We are a university robotics institute working with three forest districts, whose rangers now patrol for smouldering grass and hot spots on foot. We need a tracked inspection robot that finds heat, sends pictures home and blows out small grass fires.

1. We expect 20 robots a year. The price is in the middle range. Details may change after the first season.
2. It fits within 900 mm wide, 1,200 mm long and 1,000 mm high, and weighs no more than 140 kg.
3. It drives at 1.1 m/s or faster and patrols for 3 hours on a charge.
4. It climbs 25 degrees empty, and 20 degrees with 30 kg of kit on its rear deck. That deck bears 500 N at most, and the robot survives coming off a 150 mm ledge with that load.
5. It clears 80 mm stumps between the tracks when fully loaded, and wades 150 mm of water.
6. It carries our sensors: two 29 mm cube cameras (C-mount, USB 3) and a thermal imager 64 mm wide, 62 deep and 66 high (1/4-20 screw, Ethernet). They sit at least 750 mm above the ground, with the two cameras 180 mm or more apart for ranging. They turn 150 degrees each way, look 25 degrees down and 50 up, and keep their aim without power. Allow 0.5 kg for a further sensor.
7. The air jet leaves at 25 m/s or more for 10 minutes, without shortening the patrol.
8. A button on the robot and a radio command each stop all motion. The robot holds on a slope without power, and a dead one can be towed without tools.
9. It works at 35 °C in showers, ash and drifting embers.
10. It houses our computer (117 x 112 x 36 mm, VESA 75 holes). Rangers can open it with hand tools.

The designer's answer:

**What the forest asks of the drive**

The mass budget is 116 kg, but a sum piece by piece comes nearer 125 kg, so I size for 125. Climbing 25 degrees takes 125 x 9.81 x sin 25 = 518 N. Soft ground adds about a tenth of the force that presses on it, which makes some 630 N. With 30 kg on board at 20 degrees it is about 660 N. The belt's cords run at a radius of 103 mm, so each sprocket needs 660 x 0.103 / 2 = 34 N m.

A 650 W motor at 3,000 rpm gives 2.07 N m. Through a 25:1 reducer with its losses that is 44 N m rated, and the peak is 88. At 120 rpm the robot does 1.29 m/s.

**Motors along the hull, battery in the nose**

The obvious layout puts each motor in line with its sprocket. Motor, brake and encoder are 178 mm long, and even a 60 mm reducer makes 238. Two of those need 476 mm, and the hull is 387 wide inside. So each motor lies lengthwise in front of a right-angle reducer at the rear, and the battery balances them in the nose.

The reducer's hollow shaft doesn't carry the track. A keyed 25 mm shaft runs in two 6205 bearings, 50 mm apart in a flanged housing. With up to 1.7 kN of belt pull at peak torque, 50 mm outboard, the outer bearing sees 3.4 kN, well inside its static rating of 7.8 kN. At 88 N m the key presses on the aluminium sprocket with 7.0 kN over 20 x 3 mm, or 117 MPa, which 6061-T6 bears. The reducer is rated at 90 N m, only 2% more, so the driver's current limit must be set to respect it.

**Tracks that follow roots**

Wheels fixed to the frame would be simpler, but one root would then lift the hull and load a single axle. Instead, four milled arms a side swing 30 degrees and give 85 x (sin 35 - sin 5) = 41 mm of travel. Each has a bought shock absorber and a 40 N/mm spring. Pivots are hardened pins in PTFE-lined bushes behind O-rings, so they need no grease.

Each of the twelve wheel axles runs in a hub of the same design, with two 6202 bearings. The idler slides in slots against a screw stop, because a spring alone would give way to the belt's pull in reverse.

**A hull welded from sheet**

At 20 robots a year, and with changes expected, I avoid dies and moulds. The hull is laser-cut 5052 sheet, 3 mm in the folded tub and 6.35 mm in sides and deck frame, welded and powder-coated.

Two 6061 cross tubes carry the track frames. They are 40 mm across with an 8 mm wall. Coming off a 200 mm step, higher than asked, with 500 N on the deck, I estimate 77 MPa at the hull's weld, where the metal keeps about 100. A 4 mm wall has a section modulus of 3,710 mm³ instead of 5,469, and would see 113 MPa.

**A top that lifts off whole**

Lamps, mast, head and blower all stand on one folded stainless cover, 1.9 mm thick. That sheet is too thin for a mast, so a 6.35 mm aluminium plate under it takes the screws. Every lead to the cover passes one keyed connector under the hatch. With it unplugged and ten screws out, the whole top comes away.

**Aiming the cameras**

The imager sits between the two cameras, whose axes are 212 mm apart. Both axes use the same type of bus servo, rated 1.6 N m, with a 20-tooth steel pinion:

- Pan has a 70-tooth wheel, so 1.6 x 3.5 = 5.6 N m is there for the 4 N m I rate it at.
- Tilt has 44 teeth and gets 3.5 N m for 3.3.

The head with its spare sensor is about 2 kg, centred some 50 mm above the tilt axis. At 60 degrees on level ground it needs 2 x 9.81 x 0.05 x sin 60 = 0.85 N m, and on a 25 degree slope 0.98. A 1 N m friction hinge would just hold it without power, which is too little margin on an estimated weight. The pan spindle runs in two 6805 bearings, and its 20 mm bore passes USB and Ethernet plugs. The cables lie in a coil of two turns under the mast, which takes up the twist.

**An air jet with its own battery**

The blower draws 26 A at 36 V. Ten minutes of that is 156 Wh, a ninth of the main battery, which has no such reserve once it has aged. So the blower gets its own 36 V, 5 Ah pack, which slides off a dock without tools.

A 130 mm impeller turns at 11,000 rpm in a two-piece volute. Volute, impeller, elbow and intake guard are sintered PA12, which makes curved ducts without a mould. The hot motor is kept off the plastic by an aluminium plate that is also its heat sink. The elbow parks mouth up and is turned forward by hand. A powered nozzle would add a drive, and the robot can aim by steering.

**Power, stopping and cooling**

The 48 V, 30 Ah battery holds 1,440 Wh, against a patrol budget of 380 W. With 24 Ah it would hold 1,152, and three hours would leave nothing for ageing. It has 78 cells of 5 Ah, 21 mm across and 70 long, 13 in series and 6 abreast. Laid flat, two rows of 11 x 4 places at 22 mm take 242 x 140 x 88 mm, which fits under the sunk handle of a 260 x 180 x 150 case.

The stop button, the radio receiver's relay and the switches of both brake releases lie in series. Any one of them cuts all five drives and drops the track brakes without software. A pull handle in the rear wall frees each brake for towing.

The impeller would coast on, so the blower's stop relay also has contacts that close without power and put braking resistors across the motor's phases. Impeller and rotor have about 0.0002 kg m² and turn at 1,152 rad/s. With resistors that start at the motor's rated 0.69 N m, the speed falls to about a third in 0.0002 x 1,152 / 0.69 = 0.33 s, and to a twentieth in a second.

Two fans draw air in through ember mesh in the cover's sides and out through louvres in the rear wall.

**Assembly and service**

1. Weld and coat the hull.
2. Bolt gearmotors and bearing cartridges together through its sides.
3. Build each track frame on the bench. Fit the sprocket, bolt the frame on, slide the track over both, then add the outer wheels and the sprocket's outer rim.
4. Fit tray, battery and computer through the deck openings.
5. Build and wire the whole top on the bench, set it on and plug it in.
6. Set the track adjusters with the robot standing on its tracks.

**Check against the brief**

- Volume: met, with no moulds or dies. Price: not costed yet, which has to be done before release.
- Size: met. With its arms hanging it is 780 wide, 1,061 long and 880 high, and about 890 high as the head tilts up. Hanging the arms 35 mm lower makes that 925.
- Mass: met, at 116 to 125 kg by estimate.
- Speed: met, 1.29 m/s.
- Three hours: an aged battery with 80% of its 48 x 30 Wh still holds 1,152 Wh, and 1,152 / 380 = 3.03 h. To be tested, as it needs more than 30 Ah if a patrol proves to draw over 380 W.
- Slopes: torque is enough. With 30 kg on the rear deck I expect 25 degrees, and rearing begins near 30. To be tested.
- Ledge and deck load: to be tested, for the weld stress above.
- Stumps: met at a steady pace, with the floor at about 104 mm once the springs settle, and about 90 at its rear edge with full load. Missed for a moment on a hard bump: with the arms on their buffers the floor is at 69, and a stump can strike it. If only the rear arms are up, the floor's rear edge, 692 mm behind the front wheels where the last wheels are 534, dips to 110 - 41 x 692 / 534 = 57. The arms must be hung 35 mm lower in the track frames, which keeps their travel for a ledge; the belt's length, the idler's travel and the slope at which the robot rears then have to be worked out again.
- Wading: met in still water on a level bed. The louvre openings start at 205 mm, or some 180 when loaded. Missed on a 25 degree bank: 193 mm behind the last wheels, they dip to 205 cos 25 - 193 sin 25 = 104 mm, so they must sit higher.
- Sensors: height, spacing and swing are met. The imager's axis is at 845 mm, pan is 170 degrees each way, and tilt is 30 down and 60 up. Keeping their aim without power is met in tilt on level ground. On a 25 degree slope the hinge has only 2% to spare, so it must be a stronger one. Pan has no brake and relies on its servo's gearing, whose holding torque has to be measured. Both are to be tested.
- Jet speed: 0.2 m³/s through the collar's 95 mm bore is 28 m/s. To be tested.
- Jet time: 5 Ah / 26 A = 11.5 minutes when new, but 9.2 once aged to 80%, a miss. The pack must hold 26 / 6 / 0.8 = 5.42 Ah. To be tested.
- Stop: met for tracks and head. The impeller is braked too, and I expect about a second, which is to be tested. Holding: met, as the brakes give 2 x 4 x 25 = 200 N m and 25 degrees needs 53. Towing without tools: to be tested through the reducers.
- Heat, rain and embers: to be tested. The head is open, and its trigger board has only a coating, so they need a rain cover. The blower's intake has 6 mm slots before a PA12 impeller, and must get ember mesh.
- Computer and access: met, with mounts at 75 mm and ten hex socket screws.

Two more weak spots stay open. Turned fully forward, the elbow points only 10 degrees down from about 516 mm, or 551 with the arms hung lower, so a fire close by needs a hose on its collar. That hose isn't in the model: the elbow must swing further down, unless the institute, still to be asked, agrees to a hose. In hard reverse about 3 mm of belt goes slack. I estimate a 15 mm bulge against 19 mm lugs, so the track should stay engaged, but the margin is small: if it slips at peak torque, the lugs must be taller.

The model that follows still has the arms at their old height. That must be settled before we release the robot for building.

design.py (build123d, millimetres) builds the pieces and their assembly, and ends with product, the parts list, where each made piece names the folder of its shop programs. Its other words: bodies: what moves as one, the first standing still; joins: how the copies of a body hold; joints: a tree, each at 0 in the pose drawn; stops: copies that meet at the end of a range; loops: pins that close a linkage; couples: gears, screws, belts and cables; rolls: how it runs on the floor; springs: their two ends; cables: drawn only; order: each copy with the way it comes from, and how far; show: about six seconds of the product at work; along: threaded on before the wire is fixed; carries: the load of its use; yearly: how many are made in a year; spec: the ratings, loads, sizes and flows of such a product; drives: what moves each axis; tools: tool points with their payload; tolerances: datums, sizes and fits that matter, by piece. Part 1 of 5:

FILE: design.py
"""Tracked forest fire inspection robot: skid-steered chassis, pan-tilt head with a thermal imager between a stereo pair, and a centrifugal blower.

x is to the right, y to the rear and z up. The front is -y.
"""

import math
from functools import cache

from build123d import *


# ---------------------------------------------------------------- stock and standard parts
T19, T23, T30, T48, T63, T79, T95 = 1.9, 2.28, 3.04, 4.76, 6.35, 7.94, 9.53  # sheet and plate
CLEAR = {3: 3.4, 4: 4.5, 5: 5.5, 6: 6.6, 8: 9, 10: 11}  # clearance holes
TAP_DRILL = {3: 2.5, 4: 3.3, 5: 4.2, 6: 5, 8: 6.8, 10: 8.5, 14: 12.5}
PITCH = {3: 0.5, 4: 0.7, 5: 0.8, 6: 1, 8: 1.25, 10: 1.5, 12: 1.75, 14: 1.5}  # M14 is fine
CAP_HEAD = {3: (5.5, 3, 2.5), 4: (7, 4, 3), 5: (8.5, 5, 4), 6: (10, 6, 5), 6.35: (9.5, 6.35, 4.76), 8: (13, 8, 6), 10: (16, 10, 8)}  # across, high, key
BUTTON_HEAD = {3: (5.7, 1.65, 2), 4: (7.6, 2.2, 2.5), 5: (9.5, 2.75, 3), 6: (10.5, 3.3, 4)}
WASHER = {4: (4.3, 9, 0.8), 6: (6.4, 12, 1.6), 8: (8.4, 16, 1.6), 10: (10.5, 20, 2), 12: (13, 24, 2.5)}  # bore, outside, thick
WIDE_WASHER = (6.4, 18, 1.6)  # ISO 7093 M6
CLINCH = {4: (5.4, 7.9), 5: (6.4, 8.7)}  # shank and body of a clinch nut
B6205, B6202, B6805, B688 = (25, 52, 15), (15, 35, 11), (25, 37, 7), (8, 16, 5)  # bore, outside, width
PRESS, SEAT_PRESS, GEAR_PRESS = 0.04, 0.02, 0.06  # interference of turned pins and bushes, of dowels and of bearings that have one shoulder, and of pan wheel and hubs
SPINDLE_PRESS = 0.01  # k5
LEAD_IN = 0.4
EDGE_BREAK = 0.3  # on the open edges of pieces that are too large to tumble; it isn't drawn
SIDES = (-1, 1)

# ---------------------------------------------------------------- tracks
TRACK_X, TRACK_W = 305, 170
LINKS, TEETH = 32, 9  # 72 pitch
CARCASS, CORD, CLEAT = 12, 4, 14  # the cords lie CORD outside the inner face
LUG_W, LUG_H, LUG_ROOT, LUG_TIP = 54, 19, 32, 14  # drive lugs
DRUM_R, WHEEL_R = 99, 50
AXLE_Z, IDLER_Y, SPROCKET_Y = 222, -360, 438
WHEEL_Z = CLEAT + CARCASS + WHEEL_R
WHEEL_YS = [-222 + 178 * k for k in range(4)]  # the last stands behind the middle of the rear lid
ROLLER_Y, ROLLER_Z = -20, AXLE_Z + DRUM_R - WHEEL_R  # return roller
RIM_IN, RIM_W, WHEEL_WEB, WHEEL_RIM = 30, 36, 6, 5  # wheels straddle the lugs: inner face from the track's middle, width, walls

# ---------------------------------------------------------------- track frames and suspension
FRAME_GAP = 30
FRAME_OUT = FRAME_GAP / 2 + T63
ARM_L, ARM_DROOP, ARM_SWING, ARM_W, ARM_BOSS = 85, 35, 30, 28, 15
ARM_WAYS = (-1, -1, 1, 1)  # the front arms lead and the rear ones trail
EYE_R, EYE_ANGLE, EYE_PIN, EYE_SLOT, EYE_CUTTER = 55, -18, 8, 12, 63  # a shock's lower eye lies on a pin in a milled slot
SHOCK_L, SHOCK_STROKE, SHOCK_SEAT, SHOCK_LEANS = 156, 28, 18, (24, 19, 19, 19)  # eye to eye, stroke, eye to spring, lean towards the arm's pivot
SPRING_WIRE, SPRING_D, SPRING_COILS, SPRING_FREE = 5, 28, 13, 124  # 40 N/mm, 100 to 750 N at the wheel; the hull settles by 6
BUFFER_D, BUFFER_ANGLE = 24, 80  # seen from the wheel's axle at full bump
PIVOT_D, PIVOT_PLAY, CROSS_PIN_D, SLEEVE_D, SPIGOT_L, PIN_THREAD = 16, 0.04, 12, 20, 6, 16
BUSH_D, BUSH_L, BUSH_LEAD, BUSH_FLANGE, THRUST_WASHER = 18, 12, 1, (24, 1), (12.3, 30, 1)  # ISO 3547 flanged bushes, PTFE-lined, on stainless washers
ARM_FLOAT, PIVOT_SEAL, PIVOT_SEAL_GAP, PIVOT_SEAL_ROOM = 0.2, 2.5, 2.1, 6.35  # an O-ring round each flange keeps grit out: cord, squeezed, width of its step
PIVOT_HALF = FRAME_GAP / 2 - THRUST_WASHER[2]
BUSH_FACE = PIVOT_HALF - ARM_FLOAT / 2 - BUSH_FLANGE[1]
PIVOT_SPIGOT, CROSS_SPIGOT, SLEEVE_SPIGOT, SPIGOT_PLAY = 12, 10, 15, 0.2
WHEEL_HUB_D, WHEEL_HUB_L, HUB_BAND, HUB_SHOULDER, HUB_RING, HUB_PLAY = 42, 54, 44, -11, 27, 0.4  # the bearings stand 43 apart
HUB_THROAT, SPACER_BORE = WHEEL_HUB_D + 0.2, 15.5
IDLER_OUT, IDLER_BACK, BLOCK_W, BLOCK_TAIL, TIE_AT = 20, 4, 29.5, 34, (8, 43)  # 20 takes up the track at full bump
RECOIL_WIRE, RECOIL_COILS, RECOIL_L, RECOIL_FREE, RECOIL_ROD = 4.5, 11, 72, 100, 155  # 29 N/mm, 820 to 230 N: it only takes up slack, and keeps 130 N in the track at full bump
ADJUSTER_D, ADJUSTER_L, ADJUSTER_NECK, ADJUSTER_HEAD = 14, 38, (11.7, 3), (18, 7)  # the idler's back stop, 4 back to 12 forward; it bears 1600 N at peak torque in reverse
TENSION_H, TENON_H, GUIDE_D, GUIDE_THREAD, SPANNER_WINDOW = 76, 66, 18, 16, (58, 50)
FRAME_LOW, FRAME_NOTCH, FRAME_TOP, FRAME_NOSE, FRAME_HUMP = 108, 142, 270, 280, 298
CLIP_35, CLIP_37, CLIP_25 = (37, 1.5), (39, 1.5), (23.9, 1.2)  # DIN 472 and DIN 471: groove, thickness
CROSS_YS, CROSS_Z, CROSS_D, CROSS_WALL, FLANGE_PITCH, FRAME_BOLT = (-140, 150), 248, 40, 8, 70, 70  # the cross tubes have thick walls, as they bend most at their welds
FLANGE_BOSS, FLANGE_END = 30, 14  # radii round the tube and round a bolt

# ---------------------------------------------------------------- hull
HULL_X, HULL_FRONT, HULL_REAR, FLOOR_Z, DECK_Z = 200, -450, 505, 110, 370
WALL_X, HULL_TOP, HULL_BEND = HULL_X - T63, DECK_Z - T63, 4
HULL_SECTION = [(HULL_FRONT, HULL_TOP), (HULL_FRONT, 240), (-365, FLOOR_Z), (470, FLOOR_Z), (HULL_REAR, 150), (HULL_REAR, HULL_TOP)]
PROW_X, PROW_TOP, PROW_OUT, PROW_TIP, PROW_FOOT = 197, 367, 30, 339, 250
OPENING_X, OPENINGS = 160, ((-425, 52), (108, 480))
DECK_SCREW_X = 180
COVER_SCREWS = [(s * DECK_SCREW_X, -434 + 123 * k) for s in SIDES for k in range(5)]
LID_SCREWS = [(s * x, y) for s in SIDES for x, y in (*[(DECK_SCREW_X, 93 + 80 * k) for k in range(6)], (60, 93), (60, 493))]
PANEL_Z, PANEL_HOLE, PANEL_XS, PANEL_SEAL, PANEL_GAP = 310, 22.4, (-64, 0, 64), 1, 0.8  # isolator, stop button, charge socket
VENT_D, VENT_HOLES, VENT_FLANGE, VENT_DEPTH, SLAT_PITCH, HULL_FAN = 76, 71.5, (86, 2), 12, 9, (80, 38)  # the sizes of an 80 fan
INLET, OUTLET = (-262, 426), (46, 243)  # y and z in the cover's sides, beside the computer; x and z in the rear wall, behind the motors
BUMPER, TOW_EYE, TOW_EYE_D = (550, 255), (545, 312), 22  # y and z; the bumper guards the switches and takes a tow rope
BUMPER_D, BUMPER_WALL = 35, 4
SIDE_SCREW, NOSE_SCREW = (-438, 290), (181, 220)  # they close fixing points for a front tool
RAIL_X, RAIL_W, RAIL_H, RAIL_YS = 146, 25, 10, (-125, 60)
RIB_W, RIB_H, RIB_PITCH, RIB_THREAD = 15, 20, 65, 11  # ribs take a stump's load off the battery
RAIL_TOP, RIB_TOP = FLOOR_Z + T30 + RAIL_H, FLOOR_Z + T30 + RIB_H

# ---------------------------------------------------------------- cover, hatch, lamps
GASKET, GASKET_GAP, GASKET_HOLE = 2.5, WASHER[6][2], WASHER[6][1] - 0.5  # closed-cell foam, squeezed down to washers that stick in its holes
SEAT_Z = DECK_Z + GASKET_GAP
COVER_X, COVER_FLANGE, COVER_Z, COVER_BROW, COVER_TOE, COVER_REAR, COVER_BEND = 156, 198, 483, -393, -447, 75, 2
FLANGE_CORNER, SEAM_GAP = 3, 0.4
NOSE_HOLE_XS, NOSE_HOLE_Z, NOSE_HOLE_D = (-145, -120, 120, 145), 422, 6
HATCH_Y, HATCH_SIZE, HATCH_OPENING, HATCH_SCREW_X = -272, (176, 128), (132, 92), 77
LAMP_X, LAMP_Y, LAMP_UP, LAMP_D, LAMP_FACE = 117, -352, 34, 60, 20
COVER_GLAND, LID_GLAND, GLAND_HOLE = (-40, -55), (-125, 305), 16.3
LID_FRONT = COVER_REAR + 3
SOCKET_AT, SOCKET_BODY, SOCKET_BACK, SOCKET_SCREWS = (-42, -224, 440), (70, 26), 12, ((-45, 0), (45, 0))  # under the hatch: every lead to the cover passes this one connector
PLUG_SIZE, PLUG_OUTLET, WAY_PITCH = (80, 32, 45), (30, 22), (9, 12)  # the outlet lies so far ahead of the socket and below it
BRACKET_W, BRACKET_L, BRACKET_SCREWS = 108, 36, [(SOCKET_AT[0] + s * 38, SOCKET_AT[1] + 24) for s in SIDES]
RECEIVER, RECEIVER_SCREWS = (-205, 380), ((-12, -11), (-12, 11))
ANTENNA, ANTENNA_HOLE = (-40, 445), 12.4

# ---------------------------------------------------------------- track drive
HOUSING_SPIGOT, HOUSING_FLANGE, HOUSING_BARREL, HOUSING_PCD, BONDED_SEAL = 70, (118, 10), 68, 92, (8.7, 14, 1)
BEARING_XS, SEAL_X, SEAL = (197, 247), 265, (32, 47, 7)
SHAFT_END_X, SHAFT_PLAY, SHAFT_THREAD = 125, 0.04, 24
KEY_W, KEY_H, KEY_L, KEY_SEAT, KEY_TOP, KEY_XS = 8, 7, 28, 8.5, 15.8, (160, TRACK_X)  # DIN 6885 on a 25 shaft
SPROCKET_W, HUB_W, HUB_D, RIM_PCD, RIM_WEB = 28, 34, 76, 104, 8
REDUCER_W, MOTOR_FACE, MOTOR_DROP, MOTOR_L, BRAKE_L, ENCODER_L = 90, 70, 30, 120, 38, 20
MOTOR_SQUARE, MOTOR_HOLES, MOTOR_PILOT = 86, 69.6, 73  # 86 frame
REDUCER_X, REDUCER_RATIO = WALL_X - REDUCER_W / 2, 25
BRAKE_D, LEVER_AT, LEVER_SWING, RELEASE_PULL, RELEASE_L = 78, MOTOR_L + 6, 10, 14, 42  # a handle in the rear wall pulls each brake's release lever by a wire
LEVER_L, RELEASE_XS = PANEL_Z - AXLE_Z + MOTOR_DROP - BRAKE_D / 2, (-REDUCER_X, REDUCER_X)

# ---------------------------------------------------------------- equipment in the hull
BATTERY_Y, BATTERY_SIZE, PAD, PAD_GAP = -262, (260, 180, 150), 5, 3.5
BATTERY_Z = RIB_TOP + PAD_GAP
HOOD_Z = BATTERY_Z + BATTERY_SIZE[2] + PAD_GAP + T23
HOOD_SCREW_YS, TRAY_SCREW_YS, TRAY_YS = (BATTERY_Y - RIB_PITCH, BATTERY_Y + RIB_PITCH), (-106, 38), (-118, 50)
TRAY_Z = RAIL_TOP + T48
COMPUTER_X, COMPUTER_SIZE, VESA, DAMPER_H, PORT_XS = -68, (117, 112, 36), 75, 10, [-45 + 18 * k for k in range(6)]
FUSE, SERVICE_FUSE = (32, HATCH_Y - 20), (32, HATCH_Y + 22)  # on the battery's hood, under the hatch
ROUTER, CONTACTOR, TERMINALS, CONVERTERS = (-93, -88), (-96, -30), (0, -96), ((92, -84), (92, -8))
EARS = {"fuse": 64, "service fuse": 46, "router": 72, "contactor": 58, "terminals": 84, "converter": 72}  # distance of the two screws, along x
CONTROLLER, CONTROLLER_SIZE, CONTROLLER_UP = (0, -15), (100, 120), 10
CONTROLLER_HOLES = [(x, s * 56) for x in (-46, 0, 46) for s in SIDES]
CONTROLLER_PLUGS = {"left lamp": (-36, -52), "head": (-25, -52), "pan": (-12, -52), "tilt": (12, -52), "home": (25, -52), "right lamp": (36, -52),
                    "left brake": (-43, -26), "right brake": (43, -26), "left driver": (-43, -4), "right driver": (43, -4), "router": (-43, 14), "computer": (43, 14),
                    "contactor": (-36, 52), "stop": (-26, 52), "receiver": (-13, 52), "blower": (13, 52), "supply": (32, 52)}
DRIVER_Y, DRIVER_Z, DRIVER_HOLES = -28, 255, (138, 56)
BOARD_T, BOARD_CORNER, BOARD_HOLE = 1.6, 2, 3.2

# ---------------------------------------------------------------- mast and pan stage
MAST_Y, MAST_D, MAST_WALL, MAST_FOOT_D, PAN_Z = -137, 28, 2, 92, 697
MAST_SCREWS = [(s * 31, t * 18) for s in SIDES for t in SIDES]
PAN_SIZE, PAN_CORNER, PAN_GEAR_ROOM = (102, 76, 50), 5, 61
PAN_SCREWS = [(s * 24, t * 33) for s in SIDES for t in SIDES]
PAN_LID_SCREWS = [(s * 42, t * 33.5) for s in SIDES for t in SIDES]
PAN_FLOOR, PAN_BEARINGS, PAN_RECESS = 3, (10, 30), 41  # heights in the housing
PAN_STOP_R, PAN_STOP_ANGLE, PAN_STOP_PIN = 46, 22, 5  # a screw's head meets a pin at 172 degrees each way
PAN_LID_T, PAN_GASKET, PAN_GASKET_GAP, PAN_SEAL, PAN_DOWEL, PIN_PLAY = 6, 0.6, 0.5, (30, 37, 4), (32, 33.5), 0.03
SPINDLE_BORE, SPINDLE_END, SPINDLE_PILOT, WHEEL_SEAT = 20, 5.5, 25, 28  # USB and Ethernet plugs pass the bore
MODULE, BACKLASH, PINION_TEETH, PAN_TEETH, TILT_TEETH, GEAR_W, PINION_HUB, SERVO_HEX = 0.8, 0.06, 20, 70, 44, 7, 6, 6
PINION_HEX = 6.1  # the ISO 4762 socket for a 6 hexagon
PINION_BUSH, PINION_PLAY, PINION_FLOAT = (10, 13, 5.3), 0.1, 0.2  # each pinion has a second bearing beyond its teeth
SERVO_H, SERVO_HOLES = 30, [(x, s * 8) for x in (-8, 11) for s in SIDES]
SERVO_PILOT, SERVO_PILOT_H, SERVO_NOSE = 13, 2.5, 3  # a boss at each end, in line with the shaft, centres the servo in a reamed hole
GEAR_UP = SERVO_NOSE + PINION_HUB  # from the servo's face to the teeth
PAN_GEAR_Z = PAN_FLOOR + SERVO_H + GEAR_UP
PAN_SERVO = (math.sqrt((MODULE * (PAN_TEETH + PINION_TEETH) / 2) ** 2 - 10 ** 2), -10)
PAN_WIRES, PAN_WIRE_D, GROMMET = ((-29, 38), (29, 28), (38, 28)), 2.6, (5, 8)  # holes in the front, x and height
PAN_FRONT_SCREW, PAN_FRONT_THREAD = (-36, 26), 8  # a fixing point for a cable tie
COIL_R, COIL_TOP, CLIP_POST, CLIP_BORE = 45, 447, (62, 80), 14  # the head's cables lie in two turns under the mast
MAGNET_R, MAGNET_POCKET = 23.5, (4.1, 2)
PLATFORM_Z, PLATFORM_X, PLATFORM_YS, PLATFORM_PCD = 759, 68, (-42, 26), 52

# ---------------------------------------------------------------- tilt stage and cameras
TILT_Z, EAR_X, EAR_SCREW_YS, CHEEK_X = 783, 56, (-3, 13), 80
TILT_RANGE, TILT_OVERRUN, STOP_PAD, STOP_PAD_YS = (-30, 60), 1, (10, 3), (-30, 19)  # rubber pads under the camera bar meet the left ear
FRICTION_L, FRICTION_SCREWS, FRICTION_FLAT, FLAT_L = 9, ((-14, 0), (14, 0)), 3, 9.5
TILT_SERVO = (-math.sqrt((MODULE * (TILT_TEETH + PINION_TEETH) / 2) ** 2 - 8.7 ** 2), -8.7)  # y and z from the axis
TRUNNION_PCD, TRUNNION_PILOT, TRUNNION_BOSS, TRUNNION_THREAD, BEARING_FLANGE = 20, 10, 28, 8, 1.1
CASE_R, TIP_ROOM, TILT_SEAL, HEAD_SINK = 22, 0.6, (TRUNNION_BOSS, 35, 4), 6.2  # the tilt gears run in grease in a shut case
CASE_SCREWS, CASE_DOWELS, CASE_SINKS = ((-37.5, -8.5), (-23, 6.6), (20.5, -15)), ((-38, -16), (22, -7)), (2, 5.5)  # depth of the servo's and the case's screw heads
BAR_UP, BAR_T, BAR_YS, BAR_SCREW_YS = 23, 6, (-38, 26), (-24, 14)
LENS_UP, CAMERA, CAMERA_FRONT, CAMERA_SCREWS = 62, 29, -22, ((-18, -10), (-18, 10), (3, 0))
HOOD_TUBE, HOOD_WALL, HOOD_YS = 40, 5, (-36, 8)
CAMERA_X = CHEEK_X + T63 + HOOD_WALL + CAMERA / 2
IMAGER_W, IMAGER_H, IMAGER_YS, IMAGER_SCREW_Y, IMAGER_PIN_Y = 64, 66, (-40, 22), -10, 4
IMAGER_CAP, IMAGER_CAP_H = ((-25, -7), (-36, -24)), 2  # the cover of its service port
TRIGGER, TRIGGER_SIZE, TRIGGER_OFF = (-2, 62), (56, 58), 20  # its middle from the tilt axis, and its distance from the cheek
TRIGGER_HOLES = [(s * 24, z) for s in SIDES for z in (-25, 14)]
TRIGGER_PLUGS = {"supply": (-8, -23), "imager": (-22, -4), "left camera": (22, 3), "right camera": (22, -12)}

# ---------------------------------------------------------------- blower
UPRIGHT_X, UPRIGHT_Y, UPRIGHT, UPRIGHT_TOP, CROSSBAR_Z = 82, 44, 20, 800, 767
FOOT_W, FOOT_YS, FOOT_SINK, FOOT_SCREWS = 72, (-58, 18), 18.4, [(s * 26, y) for s in SIDES for y in (-48, -8)]  # from the upright
FOOT_TOP, PLATE_Y, PLATE_SCREW_ZS = COVER_Z + T79, UPRIGHT_Y + UPRIGHT / 2, (545, 660, 740)
FAN = (12, 150, 700)  # the middle of the volute
SCROLL_R, SCROLL_STEP, VOLUTE_W, VOLUTE_WALL, VOLUTE_EDGE = 103, 10, 60, 3, 12  # a four-centre spiral
THROAT_W, THROAT_END, NECK_D, NECK_R, NECK_BEND, SPIGOT = 68, -72, 84, 54, (-112, -108), 22
ELBOW_D, ELBOW_R, COLLAR_D, COLLAR_H, MOUTH_Z = 96, 79, 102, 35, 662
ELBOW_SWING, SWIVEL_PLAY, SWIVEL_FLANGE, SWIVEL_LUG = 100, 0.3, (88, 4), (96, 15)  # diameter and width of the flange, diameter and angle of its lug
IMPELLER_D, BLADES, EYE_D, IMPELLER_BACK, IMPELLER_HUB = 130, 9, 68, 23, 18
FAN_SHAFT, FAN_HUB_D, FAN_HUB_FLANGE, FAN_HUB_PCD, FAN_KEY = 8, 15, (32, 3), 24, (2, 5)  # DIN 6885 on an 8 shaft: width, and top from the axis
BASKET_D, BASKET_L, BASKET_WALL, BASKET_SLOT, BASKET_SLOTS = 110, 56, 2.5, 6, 36  # 14,000 mm2 open
SEAM_BOSS, GUARD_D, GUARD_PCD, INLET_H, FAN_MOTOR_PCD, FAN_MOTOR_PILOT = 10, 96, 84, 6, 40, 22
MOTOR_PLATE_D, MOTOR_PLATE_PCD, MOTOR_OPENING, MOTOR_VENTS, MOTOR_WINDOW = 146, 130, 118, (72, 12, 8), 72  # vents: circle, count, diameter
INSERT_L, MOUNT_POST = 6, 30
MOUNT_H, MOUNTS = 20, ((51, 36), (-51, 36), (-31, -54))  # rubber mounts, from the volute's middle
FAN_DRIVER, FAN_DRIVER_HOLES = (-40, 560), (50, 64)
PACK_X, PACK_SIZE, PACK_Y, PACK_Z, PACK_HOLES = 103, (52, 110, 128), 105, 562, (50, 56)
DOCK_FRONT, DOCK_T, DOCK_H, DOCK_LIP, DOCK_PLAY = -40, 10, 74, 4, 0.3  # the pack slides off its dock to the front


# ================================================================ sketches and features
def polar(radius, angle, centre=(0, 0)):
    return centre[0] + radius * math.cos(math.radians(angle)), centre[1] + radius * math.sin(math.radians(angle))


def ring_of(pcd, count, start=0):
    return [polar(pcd / 2, start + 360 * k / count) for k in range(count)]


def corners_of(width, height, centre=(0, 0)):
    return [(centre[0] + s * width / 2, centre[1] + t * height / 2) for s in SIDES for t in SIDES]


def outline(corners):
    """A sketch through corners (x, y) or (x, y, radius)."""
    with BuildSketch() as sketch:
        Polygon(*[c[:2] for c in corners], align=None)
        for x, y, *radius in corners:
            if radius:
                fillet(sketch.vertices().sort_by_distance((x, y, 0))[0], radius[0])
    return sketch.sketch


def folded(skin, thickness, radius):
    """The section of a bent sheet: one skin runs through the points, and the metal lies to its left."""
    points = [Vector(p) for p in skin]
    lefts = [Vector(0, 0, 1).cross(b - a).normalized() for a, b in zip(points, points[1:])]
    near, far = [], []
    for k, point in enumerate(points):
        before, after = lefts[max(k - 1, 0)], lefts[min(k, len(lefts) - 1)]
        other = point + (before + after) * (thickness / (1 + before.dot(after)))
        turn = before.cross(after).Z
        radii = [] if abs(turn) < 1e-9 else [radius + thickness, radius][:: 1 if turn > 0 else -1]
        near.append((point.X, point.Y, *radii[:1]))
        far.append((other.X, other.Y, *radii[1:]))
    return outline(near + far[::-1])


def wrap(circles):
    """The outline of a band laid round circles (x, y, radius), which are listed anticlockwise."""
    ways = [math.degrees(math.atan2(b[1] - a[1], b[0] - a[0]) - math.acos((a[2] - b[2]) / math.dist(a[:2], b[:2]))) for a, b in zip(circles, circles[1:] + circles[:1])]
    with BuildSketch() as sketch:
        with BuildLine():
            for k, (here, there) in enumerate(zip(circles, circles[1:] + circles[:1])):
                CenterArc(here[:2], here[2], ways[k - 1], (ways[k] - ways[k - 1]) % 360)
                Line(polar(here[2], ways[k], here), polar(there[2], ways[k], there))
        make_face()
    return sketch.sketch


def spur(teeth):
    """An involute spur gear of 20 degrees, with a tooth on +X."""
    pitch = MODULE * teeth / 2
    base, tip, root = pitch * math.cos(math.radians(20)), pitch + MODULE, pitch - 1.25 * MODULE
    involute = lambda r: math.degrees(math.sqrt(max(r / base, 1) ** 2 - 1) - math.acos(min(base / r, 1)))
    half = lambda r: math.degrees((math.pi * MODULE / 2 - BACKLASH) / (2 * pitch)) + involute(pitch) - involute(r)
    start = max(root, base)
    with BuildSketch() as sketch:
        with BuildLine():
            for middle in (360 * k / teeth for k in range(teeth)):
                for s in SIDES:
                    ThreePointArc(*[polar(r, middle + s * half(r)) for r in (start, (start + tip) / 2, tip)])
                    if start > root:
                        Line(polar(root, middle + s * half(root)), polar(start, middle + s * half(start)))
                CenterArc((0, 0), tip, middle - half(tip), 2 * half(tip))
                CenterArc((0, 0), root, middle + half(root), 360 / teeth - 2 * half(root))
        make_face()
    return sketch.sketch


def lathe(profile, mode=Mode.ADD):
    """Revolves corners (diameter, z) or (diameter, z, chamfer) about Z."""
    with BuildSketch() as sketch:
        Polygon(*[(p[0] / 2, p[1]) for p in profile], align=None)
        for d, z, *edge in profile:
            if edge:
                chamfer(sketch.vertices().sort_by_distance((d / 2, z, 0))[0], edge[0])
    revolve(Plane.XZ * sketch.sketch, Axis.Z, mode=mode)


def rod(d, z0, z1, mode=Mode.ADD):
    with Locations((0, 0, (z0 + z1) / 2)):
        Cylinder(d / 2, abs(z1 - z0), mode=mode)


def bore(d, z0, z1):
    rod(d, z0, z1, Mode.SUBTRACT)


def lead_in(d):
    """A chamfer at the mouth of a hole that lies below z = 0."""
    Cone(d / 2, d / 2 + LEAD_IN, LEAD_IN, align=(Align.CENTER, Align.CENTER, Align.MAX), mode=Mode.SUBTRACT)


def tapped(size, depth):
    """A blind thread below z = 0, with the drilled hole going three pitches further."""
    bore(size, -depth, 0)
    bore(TAP_DRILL[size], -depth - 3 * PITCH[size], 0)


def block(xs, ys, zs, radius=0, along=Axis.Z, mode=Mode.ADD):
    """A box between the given bounds, its edges along one axis rounded."""
    box = Solid.make_box(abs(xs[1] - xs[0]), abs(ys[1] - ys[0]), abs(zs[1] - zs[0]), Plane((min(xs), min(ys), min(zs))))
    add(box.fillet(radius, box.edges().filter_by(along)) if radius else box, mode=mode)


def hexagon(flats, z0, z1, mode=Mode.ADD):
    with BuildSketch(Plane.XY.offset(z0)) as sketch:
        RegularPolygon(flats / 2, 6, major_radius=False)
    extrude(sketch.sketch, z1 - z0, mode=mode)


def holes(d, places):
    """Round holes in the sketch."""
    with Locations(*places):
        Circle(d / 2, mode=Mode.SUBTRACT)


def window(xs, ys, radius):
    with Locations((sum(xs) / 2, sum(ys) / 2)):
        RectangleRounded(abs(xs[1] - xs[0]), abs(ys[1] - ys[0]), radius, mode=Mode.SUBTRACT)


def panel(xs, ys, radius):
    with Locations((sum(xs) / 2, sum(ys) / 2)):
        RectangleRounded(abs(xs[1] - xs[0]), abs(ys[1] - ys[0]), radius)


def both(half):
    return -half, half


RIGHT, LEFT, REAR, FRONT, UP, DOWN = (1, 0, 0), (-1, 0, 0), (0, 1, 0), (0, -1, 0), (0, 0, 1), (0, 0, -1)


def facing(way, x, y, z, turn=0):
    """A place whose Z points along way; on upright faces its Y points up."""
    across = Vector(0, 0, 1).cross(Vector(way)) if abs(way[2]) < 1 else Vector(1, 0, 0)
    return Location(Plane((x, y, z), across, way)) * Rot(0, 0, turn)


def outward(side, x, y, z, turn=0):
    """A place on the left (-1) or right (1), x from the middle, whose Z points away from the middle."""
    return facing((side, 0, 0), side * x, y, z, turn)


def inward(side, x, y, z, turn=0):
    return facing((-side, 0, 0), side * x, y, z, turn)


# ================================================================ standard parts
def cap_screw(size, length):
    across, high, key = CAP_HEAD[size]
    with BuildPart() as screw:
        lathe([(0, -length), (size, -length, 0.3), (size, 0), (across, 0), (across, high, size / 12), (0, high)])
        hexagon(key, 0.45 * high, high, Mode.SUBTRACT)
    return screw.part


def button_screw(size, length):
    across, high, key = BUTTON_HEAD[size]
    with BuildPart() as screw:
        with BuildSketch(Plane.XZ):
            with BuildLine():
                Polyline((0.65 * key, high), (0, high), (0, -length), (size / 2, -length), (size / 2, 0), (across / 2, 0), (across / 2, 0.15 * high))
                RadiusArc((across / 2, 0.15 * high), (0.65 * key, high), -0.6 * across)
            make_face()
        revolve(axis=Axis.Z)
        hexagon(key, 0.4 * high, high, Mode.SUBTRACT)
    return screw.part


def sunk_screw(size, length):
    with BuildPart() as screw:
        lathe([(0, -length), (size, -length, 0.5), (size, -0.62 * size), (2.24 * size, 0), (0, 0)])
        hexagon(0.625 * size, -0.4 * size, 0, Mode.SUBTRACT)
    return screw.part


def flange_bolt(size, length, flats, high, flange):
    with BuildPart() as bolt:
        lathe([(0, -length), (size, -length, 0.8), (size, 0), (flange, 0), (flange, 0.15 * size), (flats, 0.35 * size), (0, 0.35 * size)])
        hexagon(flats, 0, high)
    return bolt.part


def tapping_screw(length):
    with BuildPart() as screw:
        lathe([(0, -length), (0.7, -length), (3.5, 2.8 - length), (3.5, 0), (6.6, 0), (6.6, 2.9, 1.1), (0, 2.9)])
        block(both(1.8), both(0.4), (1.2, 3), mode=Mode.SUBTRACT)
        block(both(0.4), both(1.8), (1.2, 3), mode=Mode.SUBTRACT)
    return screw.part


def nut(size, flats, high, collar=0):
    with BuildPart() as body:
        hexagon(flats, 0, high)
        if collar:
            rod(0.94 * flats, high, high + collar)
        bore(size, 0, high + collar)
    return body.part


def ring(inside, outside, high, start=0):
    with BuildPart() as body:
        rod(outside, start, start + high)
        bore(inside, start, start + high)
    return body.part


def inner_ring(bearing):
    return ring(bearing[0], round(bearing[0] + 0.32 * (bearing[1] - bearing[0]), 1), bearing[2])


def outer_ring(bearing, flange=0):
    with BuildPart() as body:
        rod(bearing[1], 0, bearing[2])
        if flange:
            rod(bearing[1] + 2, bearing[2] - flange, bearing[2])
        bore(round(bearing[0] + 0.32 * (bearing[1] - bearing[0]), 1) + 0.6, 0, bearing[2])
    return body.part


def circlip(groove, thickness, width=-3.4):
    """Its width counts outward from the groove's floor."""
    with BuildPart() as clip:
        with BuildSketch():
            Circle(groove / 2 + max(width, 0))
            Circle(groove / 2 + min(width, 0), mode=Mode.SUBTRACT)
            window((0, groove), both(3), 0.5)
        extrude(amount=thickness)
    return clip.part


def dowel(size, length):
    with BuildPart() as pin:
        lathe([(0, 0), (size, 0, size / 10), (size, length, size / 10), (0, length)])
    return pin.part


def stud(size, length):
    with BuildPart() as body:
        lathe([(0, -length), (size, -length, 0.6), (size, 0), (0, 0)])
    return body.part


def standoff(length, size=3, stud=5):
    """Hexagonal, with a stud below z = 0."""
    with BuildPart() as post:
        hexagon(CAP_HEAD[size][0], 0, length)
        rod(size, -stud, 0)
        bore(size, length - size - 4, length)
    return post.part


def rubber_mount(across, high, size, stud):
    """Tapped at z = 0, with a stud on top."""
    with BuildPart() as mount:
        rod(across, 0, high)
        rod(size, high, high + stud)
        bore(size, 0, 1.6 * size)
    return mount.part


def clinch_nut(size):
    shank, across = CLINCH[size]
    with BuildPart() as body:
        lathe([(size, -0.9), (shank, -0.9), (shank, 0), (across, 0), (across, 2), (size, 2)])
    return body.part


def make_gland():
    with BuildPart() as gland:
        lathe([(9, -8), (16, -8), (16, 0), (15.2, 0), (15.2, 5.5), (21.2, 5.5), (21.2, 25, 3), (9, 25)])
        hexagon(19, 0, 3.5)
        bore(9, 0, 4)
    return gland.part


def make_key():
    with BuildPart() as key:
        with BuildSketch():
            SlotOverall(KEY_L, KEY_W)
        extrude(amount=KEY_H)
    return key.part


def o_ring(inside, cord):
    with BuildPart() as seal:
        Torus((inside + cord) / 2, cord / 2)
    return seal.part


# ================================================================ hull: an aluminium weldment
CHIN = (Vector(0, *HULL_SECTION[1]) - Vector(0, *HULL_SECTION[2])).normalized()  # up the sloped front
CHIN_OUT = (0, -CHIN.Z, CHIN.Y)
NOSE_SCREWS = [facing(CHIN_OUT, s * NOSE_SCREW[0], HULL_SECTION[2][0] + (NOSE_SCREW[1] - FLOOR_Z) * CHIN.Y / CHIN.Z, NOSE_SCREW[1]) for s in SIDES]
INLETS, OUTLETS = [outward(s, COVER_X, *INLET) for s in SIDES], [facing(REAR, s * OUTLET[0], HULL_REAR, OUTLET[1]) for s in SIDES]
VENT_SCREWS = corners_of(VENT_HOLES, VENT_HOLES)


def make_hull_tub():
    with BuildPart() as tub:
        with BuildSketch(Plane.YZ):
            add(folded(HULL_SECTION, T30, HULL_BEND))
        extrude(amount=WALL_X, both=True)
        with Locations(*[facing(REAR, x, HULL_REAR, PANEL_Z) for x in PANEL_XS + RELEASE_XS]):
            bore(PANEL_HOLE, -T30, 0)
        with Locations(*OUTLETS):
            bore(VENT_D, -T30, 0)
            with Locations(*VENT_SCREWS):
                bore(CLEAR[4], -T30, 0)
        with Locations(*NOSE_SCREWS):
            bore(CLINCH[5][0], -T30, 0)
    return tub.part


HOUSING_SCREWS = ring_of(HOUSING_PCD, 4, 45)
DRIVER_SCREWS = corners_of(*DRIVER_HOLES, (DRIVER_Y, DRIVER_Z))


def make_hull_side():
    """An ear behind the rear wall carries the bumper and has an eye for a shackle; in front, slings go round the cross tube."""
    tip = BUMPER[0] + 26
    ear = [(HULL_REAR, 195, 15), (tip, 232, 24), (tip, 338, 24), (HULL_REAR, 345, 10)]
    with BuildPart() as side:
        with BuildSketch():
            add(outline([HULL_SECTION[0], *[(*p, HULL_BEND + T30) for p in HULL_SECTION[1:-1]], *ear, HULL_SECTION[-1]]))
            holes(CROSS_D + 0.4, [(y, CROSS_Z) for y in CROSS_YS])
            holes(BUMPER_D + 0.4, [BUMPER])
            holes(TOW_EYE_D, [TOW_EYE])
            holes(5, DRIVER_SCREWS)
            holes(6, [SIDE_SCREW])
            with Locations((SPROCKET_Y, AXLE_Z)):
                holes(HOUSING_SPIGOT, [(0, 0)])
                holes(CLEAR[8], HOUSING_SCREWS)
        extrude(amount=T63)
    return side.part


def make_deck_frame():
    with BuildPart() as deck:
        with BuildSketch():
            panel(both(HULL_X), (HULL_FRONT, HULL_REAR), 1)
            for ys in OPENINGS:
                window(both(OPENING_X), ys, 6)
            holes(5, COVER_SCREWS + LID_SCREWS)
        extrude(amount=T63)
    return deck.part


PROW_KEEL = Vector(0, -PROW_OUT, PROW_TIP - PROW_FOOT)
PROW_BROW = Vector(0, -PROW_OUT, PROW_TIP - PROW_TOP)


def make_prow():
    """Two triangles, folded along the keel, which is Y."""
    corner = Vector(0, 0, PROW_TOP - PROW_FOOT)
    along, back = corner.dot(PROW_KEEL.normalized()), corner.cross(PROW_KEEL.normalized()).length
    fold, wing, keel = math.degrees(math.atan2(back, PROW_X)), math.hypot(back, PROW_X), PROW_KEEL.length
    root, blunt = HULL_BEND * math.tan(math.radians(fold)), 0.96
    with BuildPart() as prow:
        with BuildSketch(Plane.XZ.offset(-1)):
            add(folded([polar(10, 180 + fold), (0, 0), polar(10, -fold)], T30, HULL_BEND))
        extrude(amount=1 - keel)
        for s in SIDES:
            with BuildSketch(Plane.XY.rotated((0, s * fold, 0))):
                Polygon((s * root, 1), (s * (root + 1), 1), (s * wing * blunt, along * blunt), (s * wing * blunt, keel + (along - keel) * blunt), (s * (root + 1), keel), (s * root, keel), align=None)
            extrude(amount=T30)
            with BuildSketch(Plane.XY.rotated((0, s * fold, 0)).offset(-1)):
                Polygon((s * (root + 1), 1), (s * wing * blunt, along * blunt), (s * wing * blunt, 0), (s * (root + 1), 0), align=None)
            extrude(amount=T30 + 2, mode=Mode.SUBTRACT)
    return prow.part


def make_prow_top():
    reach, blunt = PROW_BROW.length, 0.94
    with BuildPart() as top:
        with BuildSketch():
            add(outline([(-PROW_X * blunt, 0), (-PROW_X * blunt, -reach * (1 - blunt)), (0, -reach, 5), (PROW_X * blunt, -reach * (1 - blunt)), (PROW_X * blunt, 0)]))
        extrude(amount=T30)
    return top.part


FLANGE_FACE = TRACK_X - FRAME_OUT
CROSS_HALF, CROSS_BORE = FLANGE_FACE - 3, CROSS_D - 2 * CROSS_WALL
BUMPER_X, BUMPER_BORE = HULL_X + BUMPER_WALL, BUMPER_D - 2 * BUMPER_WALL


def make_cross_tube():
    return ring(CROSS_BORE, CROSS_D, 2 * CROSS_HALF, -CROSS_HALF)


def make_bumper():
    return ring(BUMPER_BORE, BUMPER_D, 2 * BUMPER_X, -BUMPER_X)


def make_bumper_plug():
    with BuildPart() as plug:
        lathe([(0, 0), (BUMPER_BORE - 5, 0), (BUMPER_BORE - 5, -14), (BUMPER_BORE + 1, -14, 1), (BUMPER_BORE + 1, 0), (BUMPER_D, 0), (BUMPER_D, 3, 1), (0, 3)])
    return plug.part


def make_frame_flange():
    with BuildPart() as flange:
        with BuildSketch():
            add(wrap([(-FLANGE_PITCH / 2, 0, FLANGE_END), (0, 0, FLANGE_BOSS), (FLANGE_PITCH / 2, 0, FLANGE_END), (0, 0, FLANGE_BOSS)]))
            holes(CROSS_D + 0.4, [(0, 0)])
            holes(CLEAR[10], [(s * FLANGE_PITCH / 2, 0) for s in SIDES])
        extrude(amount=T95)
    return flange.part


def make_floor_rail():
    with BuildPart() as rail:
        block(both(RAIL_W / 2), RAIL_YS, (0, RAIL_H))
        with Locations(*[(0, y) for y in TRAY_SCREW_YS]):
            bore(6, 0, RAIL_H)
    return rail.part


def make_floor_rib():
    with BuildPart() as rib:
        block(both(WALL_X), both(RIB_W / 2), (0, RIB_H))
        with Locations(*[(s * RAIL_X, 0, RIB_H) for s in SIDES]):
            tapped(6, RIB_THREAD)
    return rib.part


# ================================================================ covers
def make_deck_gasket():
    with BuildPart() as gasket:
        with BuildSketch():
            panel(both(COVER_FLANGE), (HULL_FRONT + 1, HULL_REAR - 1), 3)
            for ys in OPENINGS:
                window(both(OPENING_X), ys, 6)
            holes(GASKET_HOLE, COVER_SCREWS + LID_SCREWS)
        extrude(amount=GASKET)
    return gasket.part


NOSE = Vector(0, COVER_BROW - COVER_TOE, COVER_Z - SEAT_Z - 1).normalized()  # up the sloped front
NOSE_OUT = (0, -NOSE.Z, NOSE.Y)
FOOT_HOLES = [(s * UPRIGHT_X + x, UPRIGHT_Y + y) for s in SIDES for x, y in FOOT_SCREWS]
MAST_HOLES = [(x, MAST_Y + y) for x, y in MAST_SCREWS]


def nose_y(z):
    return COVER_BROW - (COVER_Z - z) * NOSE.Y / NOSE.Z


def make_cover():
    """One sheet: a hat section with a sloped front and a back folded down."""
    # The four corner seams and their reliefs are welded shut and polished; they are drawn open
    relief = COVER_BEND + T19 + 2
    shoulder, ankle, inside = COVER_Z - relief, SEAT_Z + relief, COVER_X - T19
    with BuildPart() as hat:
        with BuildSketch(Plane.XZ):
            add(folded([(-COVER_FLANGE, SEAT_Z), (-inside, SEAT_Z), (-inside, COVER_Z - T19), (inside, COVER_Z - T19), (inside, SEAT_Z), (COVER_FLANGE, SEAT_Z)], T19, COVER_BEND))
        extrude(amount=-HULL_FRONT, both=True)
        with BuildSketch(Plane.YZ):
            Polygon((COVER_TOE, DECK_Z), (COVER_REAR, DECK_Z), (COVER_REAR, shoulder), (COVER_REAR - relief, shoulder), (COVER_REAR - relief, COVER_Z + 1), (COVER_BROW + 4, COVER_Z + 1),
                    (COVER_BROW + 4, shoulder), (nose_y(shoulder), shoulder), (nose_y(ankle), ankle), (COVER_TOE, ankle), align=None)
        extrude(amount=HULL_X, both=True, mode=Mode.INTERSECT)
        fillet(hat.edges().filter_by(Axis.Z).filter_by(lambda e: abs(e.center().X) > COVER_FLANGE - 0.01), FLANGE_CORNER)
    with BuildPart() as cover:
        with BuildSketch(Plane.YZ):
            add(folded([(COVER_REAR, SEAT_Z), (COVER_REAR, COVER_Z), (COVER_BROW, COVER_Z), (COVER_TOE, SEAT_Z + 1)], T19, COVER_BEND))
        extrude(amount=inside - SEAM_GAP, both=True)
        for s in SIDES:
            block((s * (COVER_X - relief), s * COVER_X), (COVER_BROW + 4, COVER_REAR + 1), (shoulder, COVER_Z + 1), mode=Mode.SUBTRACT)
            with Locations(facing(NOSE_OUT, s * COVER_X, COVER_BROW, COVER_Z)):
                block(both(relief), both(relief), both(relief), mode=Mode.SUBTRACT)
        add(hat.part)
        with Locations(*[facing(NOSE_OUT, x, nose_y(NOSE_HOLE_Z), NOSE_HOLE_Z) for x in NOSE_HOLE_XS]):
            bore(NOSE_HOLE_D, -T19, 0)
        with Locations(*INLETS):
            bore(VENT_D, -T19, 0)
            with Locations(*VENT_SCREWS):
                bore(CLINCH[4][0], -T19, 0)
        with BuildSketch(Plane.XY.offset(COVER_Z)):
            with Locations((0, HATCH_Y)):
                RectangleRounded(*HATCH_OPENING, 8)
            for d, places in ((CLINCH[5][0], [(s * HATCH_SCREW_X, HATCH_Y) for s in SIDES]), (CLEAR[10], [(s * LAMP_X, LAMP_Y) for s in SIDES]), (MAST_D - 2 * MAST_WALL, [(0, MAST_Y)]),
                              (CLEAR[6], MAST_HOLES + FOOT_HOLES), (GLAND_HOLE, [COVER_GLAND])):
                with Locations(*places):
                    Circle(d / 2)
        extrude(amount=-T19, mode=Mode.SUBTRACT)
        with Locations(*COVER_SCREWS):
            bore(CLEAR[6], SEAT_Z, SEAT_Z + T19)
    return cover.part


def make_deck_stiffener():
    """Carries the mast, the blower's frame and the socket's bracket under the cover."""
    left, right, front = SOCKET_AT[0] - BRACKET_W / 2, SOCKET_AT[0] + BRACKET_W / 2, SOCKET_AT[1] + 6
    with BuildPart() as plate:
        with BuildSketch():
            add(outline([(left, front, 6), (right, front, 10), (52, -178, 10), (148, -30, 10), (148, 62, 10), (-148, 62, 10), (-148, -30, 10)]))
            window(both(36), (-12, 44), 10)
            holes(MAST_D - 2 * MAST_WALL, [(0, MAST_Y)])
            holes(36, [COVER_GLAND, (-COVER_GLAND[0], COVER_GLAND[1])])
            holes(6, MAST_HOLES + FOOT_HOLES)
            holes(4, [(CLIP_POST[0], MAST_Y), *BRACKET_SCREWS])
        extrude(amount=T63)
    return plate.part


def make_socket_bracket():
    x, y, z = SOCKET_AT
    with BuildPart() as bracket:
        with BuildSketch(Plane.YZ.offset(x)):
            add(folded([(y + BRACKET_L, STIFFENER_Z), (y, STIFFENER_Z), (y, z - 22)], T30, HULL_BEND))
        extrude(amount=BRACKET_W / 2, both=True)
        with Locations(*BRACKET_SCREWS):
            bore(CLEAR[4], STIFFENER_Z - T30, STIFFENER_Z)
        with Locations(SOCKET):
            block(*(both(side / 2 + 0.5) for side in SOCKET_BODY), (-T30, 0), 3, mode=Mode.SUBTRACT)
            with Locations(*SOCKET_SCREWS):
                bore(CLEAR[4], -T30, 0)
    return bracket.part


def socket_nose(play, mode):
    """A shroud with a key on one side."""
    block(*(both(side / 2 + play) for side in SOCKET_BODY), (3, 14 + play), 4, mode=mode)
    block((20 - play, 24 + play), (0, SOCKET_BODY[1] / 2 + 1.5 + play), (3, 14 + play), mode=mode)


def make_cover_socket():
    with BuildPart() as socket:
        with BuildSketch():
            RectangleRounded(BRACKET_W - 6, PLUG_SIZE[1] + 4, 4)
            holes(CLEAR[4], SOCKET_SCREWS)
        extrude(amount=3)
        block(*(both(side / 2) for side in SOCKET_BODY), (-SOCKET_BACK, 0), 4)
        socket_nose(0, Mode.ADD)
    return socket.part


def make_cover_plug():
    """It ends the hull's harness. Once it is pulled through the hatch, the cover lifts off by mast and uprights with no lead on it."""
    (w, h, length), (ahead, drop) = PLUG_SIZE, PLUG_OUTLET
    with BuildPart() as plug:
        block(both(w / 2), both(h / 2), (3, 3 + length), 5)
        socket_nose(0.15, Mode.SUBTRACT)
        block(both(33), (-drop, 0), (ahead - 11, ahead + 11), 5, Axis.Y)
        block(both(14), (h / 2, h / 2 + 6), (4, 34), 2, Axis.X)  # the latch's lever
    return plug.part


def make_hatch():
    with BuildPart() as hatch:
        with BuildSketch():
            RectangleRounded(*HATCH_SIZE, 4)
            holes(CLEAR[5], [(s * HATCH_SCREW_X, 0) for s in SIDES])
        extrude(amount=T30)
    return hatch.part


def make_hatch_gasket():
    with BuildPart() as gasket:
        with BuildSketch():
            RectangleRounded(*HATCH_SIZE, 4)
            RectangleRounded(*HATCH_OPENING, 8, mode=Mode.SUBTRACT)
            holes(GASKET_HOLE, [(s * HATCH_SCREW_X, 0) for s in SIDES])
        extrude(amount=GASKET)
    return gasket.part


def make_rear_lid():
    ear_x, ear_front, ear_rear = RECEIVER[0] - 27, RECEIVER[1] - 26, RECEIVER[1] + 26
    with BuildPart() as lid:
        with BuildSketch():
            add(outline([(-COVER_FLANGE, LID_FRONT, 3), (COVER_FLANGE, LID_FRONT, 3), (COVER_FLANGE, HULL_REAR - 1, 3), (-COVER_FLANGE, HULL_REAR - 1, 3),
                         (-COVER_FLANGE, ear_rear + 20, 10), (ear_x, ear_rear, 10), (ear_x, ear_front, 10), (-COVER_FLANGE, ear_front - 20, 10)]))
            holes(CLEAR[6], LID_SCREWS)
            holes(GLAND_HOLE, [LID_GLAND])
            holes(ANTENNA_HOLE, [ANTENNA])
            with Locations(RECEIVER):
                holes(CLEAR[4], RECEIVER_SCREWS)
        extrude(amount=T30)
    return lid.part


def make_thumb_screw():
    with BuildPart() as screw:
        lathe([(0, -10), (5, -10, 0.4), (5, 0), (10, 0), (10, 7), (16, 7, 0.5), (16, 11, 0.5), (0, 11)])
    return screw.part

def make_blanking_plug():
    with BuildPart() as plug:
        lathe([(0, -5), (NOSE_HOLE_D - 1.5, -5), (NOSE_HOLE_D + 1, -T19 - 0.5), (NOSE_HOLE_D + 1, -T19), (NOSE_HOLE_D, -T19), (NOSE_HOLE_D, 0), (7.5, 0), (7.5, 1, 0.5), (0, 1)])
    return plug.part


LAMP_CUPS = [(0, 0), *ring_of(33, 6)]
LAMP_AXIS = facing(FRONT, 0, -LAMP_FACE, LAMP_UP)


def make_lamp_body():
    """A finned bowl with seven reflector cups, on a foot with a hollow M10 x 1 stud."""
    with BuildPart() as bowl:
        lathe([(0, -40), (26, -40), (46, -32), (LAMP_D - 3, -16), (LAMP_D - 3, -10), (LAMP_D, -10, 0.8), (LAMP_D, 0, 1), (LAMP_D - 6, 0), (LAMP_D - 6, -3), (0, -3)])
        with Locations(*[(x, y, -6) for x, y in LAMP_CUPS]):
            Cone(5, 7.5, 6, mode=Mode.SUBTRACT)
        bore(46.2, -10.2, -9)
        with Locations((0, 0, -36)), GridLocations(7, 1, 5, 1):
            Box(2.5, LAMP_D, 12, mode=Mode.SUBTRACT)
    with BuildPart() as lamp:
        add(LAMP_AXIS * bowl.part)
        block(both(15), (-16, 12), (0, 3), 3)
        block(both(8), (-10, 8), (3, 12), 2)
        rod(10, -12, 0)
        bore(5, -12, 4)
    return lamp.part


def make_lamp_leds():
    with BuildPart() as leds:
        rod(46, -10.2, -9)
        with Locations(*LAMP_CUPS):
            rod(9, -9, -7)
    return leds.part


def make_lamp_lens():
    with BuildPart() as lens:
        lathe([(0, -3), (LAMP_D - 6, -3), (LAMP_D - 6, 0), (LAMP_D - 14, 1), (0, 1)])
    return lens.part


def make_receiver():
    with BuildPart() as receiver:
        block(both(22), both(20), (0, 60), 6)
        chamfer(receiver.edges().group_by(Axis.Z)[-1], 3)
        with Locations((6, 0, 0)):
            rod(22, 60, 76)
            with Locations((0, 0, 76)):
                Cone(11, 5, 10, align=(Align.CENTER, Align.CENTER, Align.MIN))
        with Locations(facing(LEFT, -22, 0, 34)):
            rod(18, 0, 6)
            rod(24, 6, 18)
        with Locations(facing(RIGHT, 22, 0, 20)):
            rod(12, 0, 8)
        with Locations(*RECEIVER_SCREWS):
            bore(4, 0, 8)
    return receiver.part


def make_antenna():
    with BuildPart() as antenna:
        lathe([(5, -12), (12, -12), (12, 0), (56, 0), (56, 8), (44, 20, 3), (0, 20), (0, -4), (5, -4)])
    return antenna.part


# ================================================================ track
TRACK_WHEELS = [(SPROCKET_Y, AXLE_Z, DRUM_R), (IDLER_Y, AXLE_Z, DRUM_R), (WHEEL_YS[0], WHEEL_Z, WHEEL_R), (WHEEL_YS[-1], WHEEL_Z, WHEEL_R)]


def track_band(out):
    return wrap([(y, z, r + out) for y, z, r in TRACK_WHEELS])


def track_places(shift):
    """One place a link on the inner face, from the top of the sprocket: X across, Y along, Z outward."""
    cord = (Plane.YZ * track_band(CORD)).face().outer_wire()
    start, places = cord.param_at_point((0, SPROCKET_Y, AXLE_Z + DRUM_R + CORD)), []
    for k in range(LINKS):
        t = (start + (k + shift) / LINKS) % 1
        point, out = cord.position_at(t), cord.tangent_at(t).cross(Vector(1, 0, 0))
        out *= 1 if out.dot(point - Vector(0, 0, AXLE_Z)) > 0 else -1
        places.append(Location(Plane(point - out * CORD, (1, 0, 0), out)))
    return places


def make_track():
    top, sunk = CARCASS + CLEAT, CARCASS - 5
    with BuildPart() as bar:
        with BuildSketch(Plane.YZ):
            Polygon((-9, sunk), (9, sunk), (5, top - 2), (-5, top - 2), align=None)
        extrude(amount=TRACK_W / 2 - 1, both=True)
        with BuildSketch(Plane.XZ):
            Polygon((-TRACK_W / 2, 0), (TRACK_W / 2, 0), (TRACK_W / 2, CARCASS + 2), (TRACK_W / 2 - 22, top), (22 - TRACK_W / 2, top), (-TRACK_W / 2, CARCASS + 2), align=None)
        extrude(amount=10, both=True, mode=Mode.INTERSECT)
        with BuildSketch(Plane.XY.offset(sunk)):
            Rectangle(46, 28)
        extrude(amount=top - sunk, taper=12)
        with BuildSketch(Plane.YZ):
            Polygon((-LUG_ROOT / 2, 0), (-LUG_TIP / 2, -LUG_H), (LUG_TIP / 2, -LUG_H), (LUG_ROOT / 2, 0), (LUG_ROOT / 2, 2), (-LUG_ROOT / 2, 2), align=None)
        extrude(amount=LUG_W / 2, both=True)
    with BuildPart() as chevron:
        with BuildSketch(Plane.XY.offset(sunk)):
            with Locations(*[Location((s * 52, 0), s * 42) for s in SIDES]):
                Rectangle(52, 17)
        extrude(amount=top - 3 - sunk, taper=14)
    with BuildPart() as track:
        with BuildSketch(Plane.YZ):
            add(track_band(CARCASS))
            add(track_band(0), mode=Mode.SUBTRACT)
        extrude(amount=TRACK_W / 2, both=True)
        with Locations(*track_places(0)):
            add(bar.part)
        with Locations(*track_places(0.5)):
            add(chevron.part)
            block(both(19), both(16), (CARCASS - 3.5, top), mode=Mode.SUBTRACT)
    return track.part


# ================================================================ track frames and suspension
ARM_AXLE, ARM_EYE = polar(ARM_L, -ARM_DROOP), polar(EYE_R, EYE_ANGLE)
ARM_BUFFER = polar(HUB_RING + BUFFER_D / 2, BUFFER_ANGLE, polar(ARM_L, ARM_SWING - ARM_DROOP))
PIVOTS = [(y - way * ARM_AXLE[0], WHEEL_Z - ARM_AXLE[1]) for y, way in zip(WHEEL_YS, ARM_WAYS)]


def on_arm(k, point):
    """Where a point of the k-th arm's plane lies in the frame."""
    return PIVOTS[k][0] + ARM_WAYS[k] * point[0], PIVOTS[k][1] + point[1]


STOPS, EYES = [[on_arm(k, point) for k in range(4)] for point in (ARM_BUFFER, ARM_EYE)]
ANCHORS = [on_arm(k, polar(SHOCK_L, 90 + lean, ARM_EYE)) for k, lean in enumerate(SHOCK_LEANS)]
TIES = [(IDLER_Y + TIE_AT[0], AXLE_Z + s * TIE_AT[1]) for s in SIDES]
FRAME_BOLTS = [(y + s * FLANGE_PITCH / 2, CROSS_Z) for y in CROSS_YS for s in SIDES]
AXLES = [(y, WHEEL_Z) for y in WHEEL_YS] + [(ROLLER_Y, ROLLER_Z), (IDLER_Y, AXLE_Z)]  # road wheels, return roller, idler
TENSION_Y = IDLER_Y + BLOCK_TAIL + RECOIL_L


def make_frame_plate():
    """Notched from below where the wheels' hubs swing. Its tail ends 5 short of the sprocket's teeth."""
    first, second, third, last = (y for y, _ in PIVOTS)
    nose, tail, ties = IDLER_Y - IDLER_OUT - 33, STOPS[-1][0] + 14, TIE_AT[1] + 14
    reach, sill = T95 / 2 + SPANNER_WINDOW[0], SPANNER_WINDOW[1] / 2
    belly = [(first - 112, FRAME_NOTCH, 20), (first - 58, FRAME_NOTCH, 20), (first - 50, FRAME_LOW, 10), (first + 22, FRAME_LOW, 15), (first + 50, FRAME_NOTCH, 20),
             (second - 58, FRAME_NOTCH, 20), (second - 50, FRAME_LOW, 10), (third + 50, FRAME_LOW, 10), (third + 58, FRAME_NOTCH, 20),
             (last - 50, FRAME_NOTCH, 20), (last - 22, FRAME_LOW, 15), (last + 50, FRAME_LOW, 10), (last + 58, FRAME_NOTCH, 20), (tail, FRAME_NOTCH, 12)]
    back = [(tail, 172, 20), (last + 16, FRAME_TOP, 20), (ROLLER_Y + 70, FRAME_TOP, 30), (ROLLER_Y + 20, FRAME_HUMP, 25), (ROLLER_Y - 20, FRAME_HUMP, 25), (ROLLER_Y - 50, FRAME_NOSE, 30),
            (IDLER_Y, FRAME_NOSE, 20), (nose, AXLE_Z + 28, 20), (nose, AXLE_Z - 28, 20), (IDLER_Y, AXLE_Z - ties, 20)]
    with BuildPart() as plate:
        with BuildSketch():
            add(outline(belly + back))
            holes(PIVOT_SPIGOT, PIVOTS + TIES)
            holes(CROSS_SPIGOT, STOPS + ANCHORS)
            holes(SLEEVE_SPIGOT, FRAME_BOLTS)
            holes(WHEEL_HUB_D + HUB_PLAY, [(ROLLER_Y, ROLLER_Z)])
            with Locations((IDLER_Y + (IDLER_BACK - IDLER_OUT) / 2, AXLE_Z)):
                SlotOverall(IDLER_BACK + IDLER_OUT + WHEEL_HUB_D, WHEEL_HUB_D + HUB_PLAY, mode=Mode.SUBTRACT)
            with Locations((TENSION_Y + T95 / 2, AXLE_Z)):  # the mortise opens into a window for the spanners of lock nut, adjuster and recoil nut
                Rectangle(T95 + 0.25, TENON_H + 0.25, mode=Mode.SUBTRACT)
                add(outline([(0, -sill), (reach, -sill, 12), (reach, sill, 12), (0, sill)]), mode=Mode.SUBTRACT)
            for y in (-70, 160):
                window((y - 36, y + 36), (172, 214), 16)
        extrude(amount=T63)
    return plate.part


def pin_profile(body, spigot, inside=0, half=FRAME_GAP / 2, stock=0):
    """A shouldered pin between the frame plates: its lower spigot is pressed in, and its upper one slips in."""
    end = FRAME_GAP / 2 + SPIGOT_L
    tight, loose = spigot + PRESS, spigot - SPIGOT_PLAY
    return [(inside, -end), (tight, -end, 0.5), (tight, -half), *[(body + stock, s * half, 0.3 + stock / 2) for s in SIDES], (loose, half), (loose, end, 0.5), (inside, end)]


def make_pivot_pin(grinding_stock=0):
    """Hardened and ground. A screw in each end draws a frame plate and a thrust washer on to its shoulder; two more such pins tie the plates at the idler."""
    end = FRAME_GAP / 2 + SPIGOT_L
    with BuildPart() as pin:
        lathe(pin_profile(PIVOT_D - PIVOT_PLAY, PIVOT_SPIGOT, TAP_DRILL[6], PIVOT_HALF, grinding_stock))
        for s in SIDES:
            bore(6, s * (end - PIN_THREAD), s * end)
    return pin.part


def make_buffer_pin():
    """Carries a stop buffer, or the upper eye of a shock."""
    with BuildPart() as pin:
        lathe(pin_profile(CROSS_PIN_D, CROSS_SPIGOT))
    return pin.part


def make_frame_sleeve():
    with BuildPart() as sleeve:
        lathe(pin_profile(SLEEVE_D, SLEEVE_SPIGOT, CLEAR[10]))
    return sleeve.part
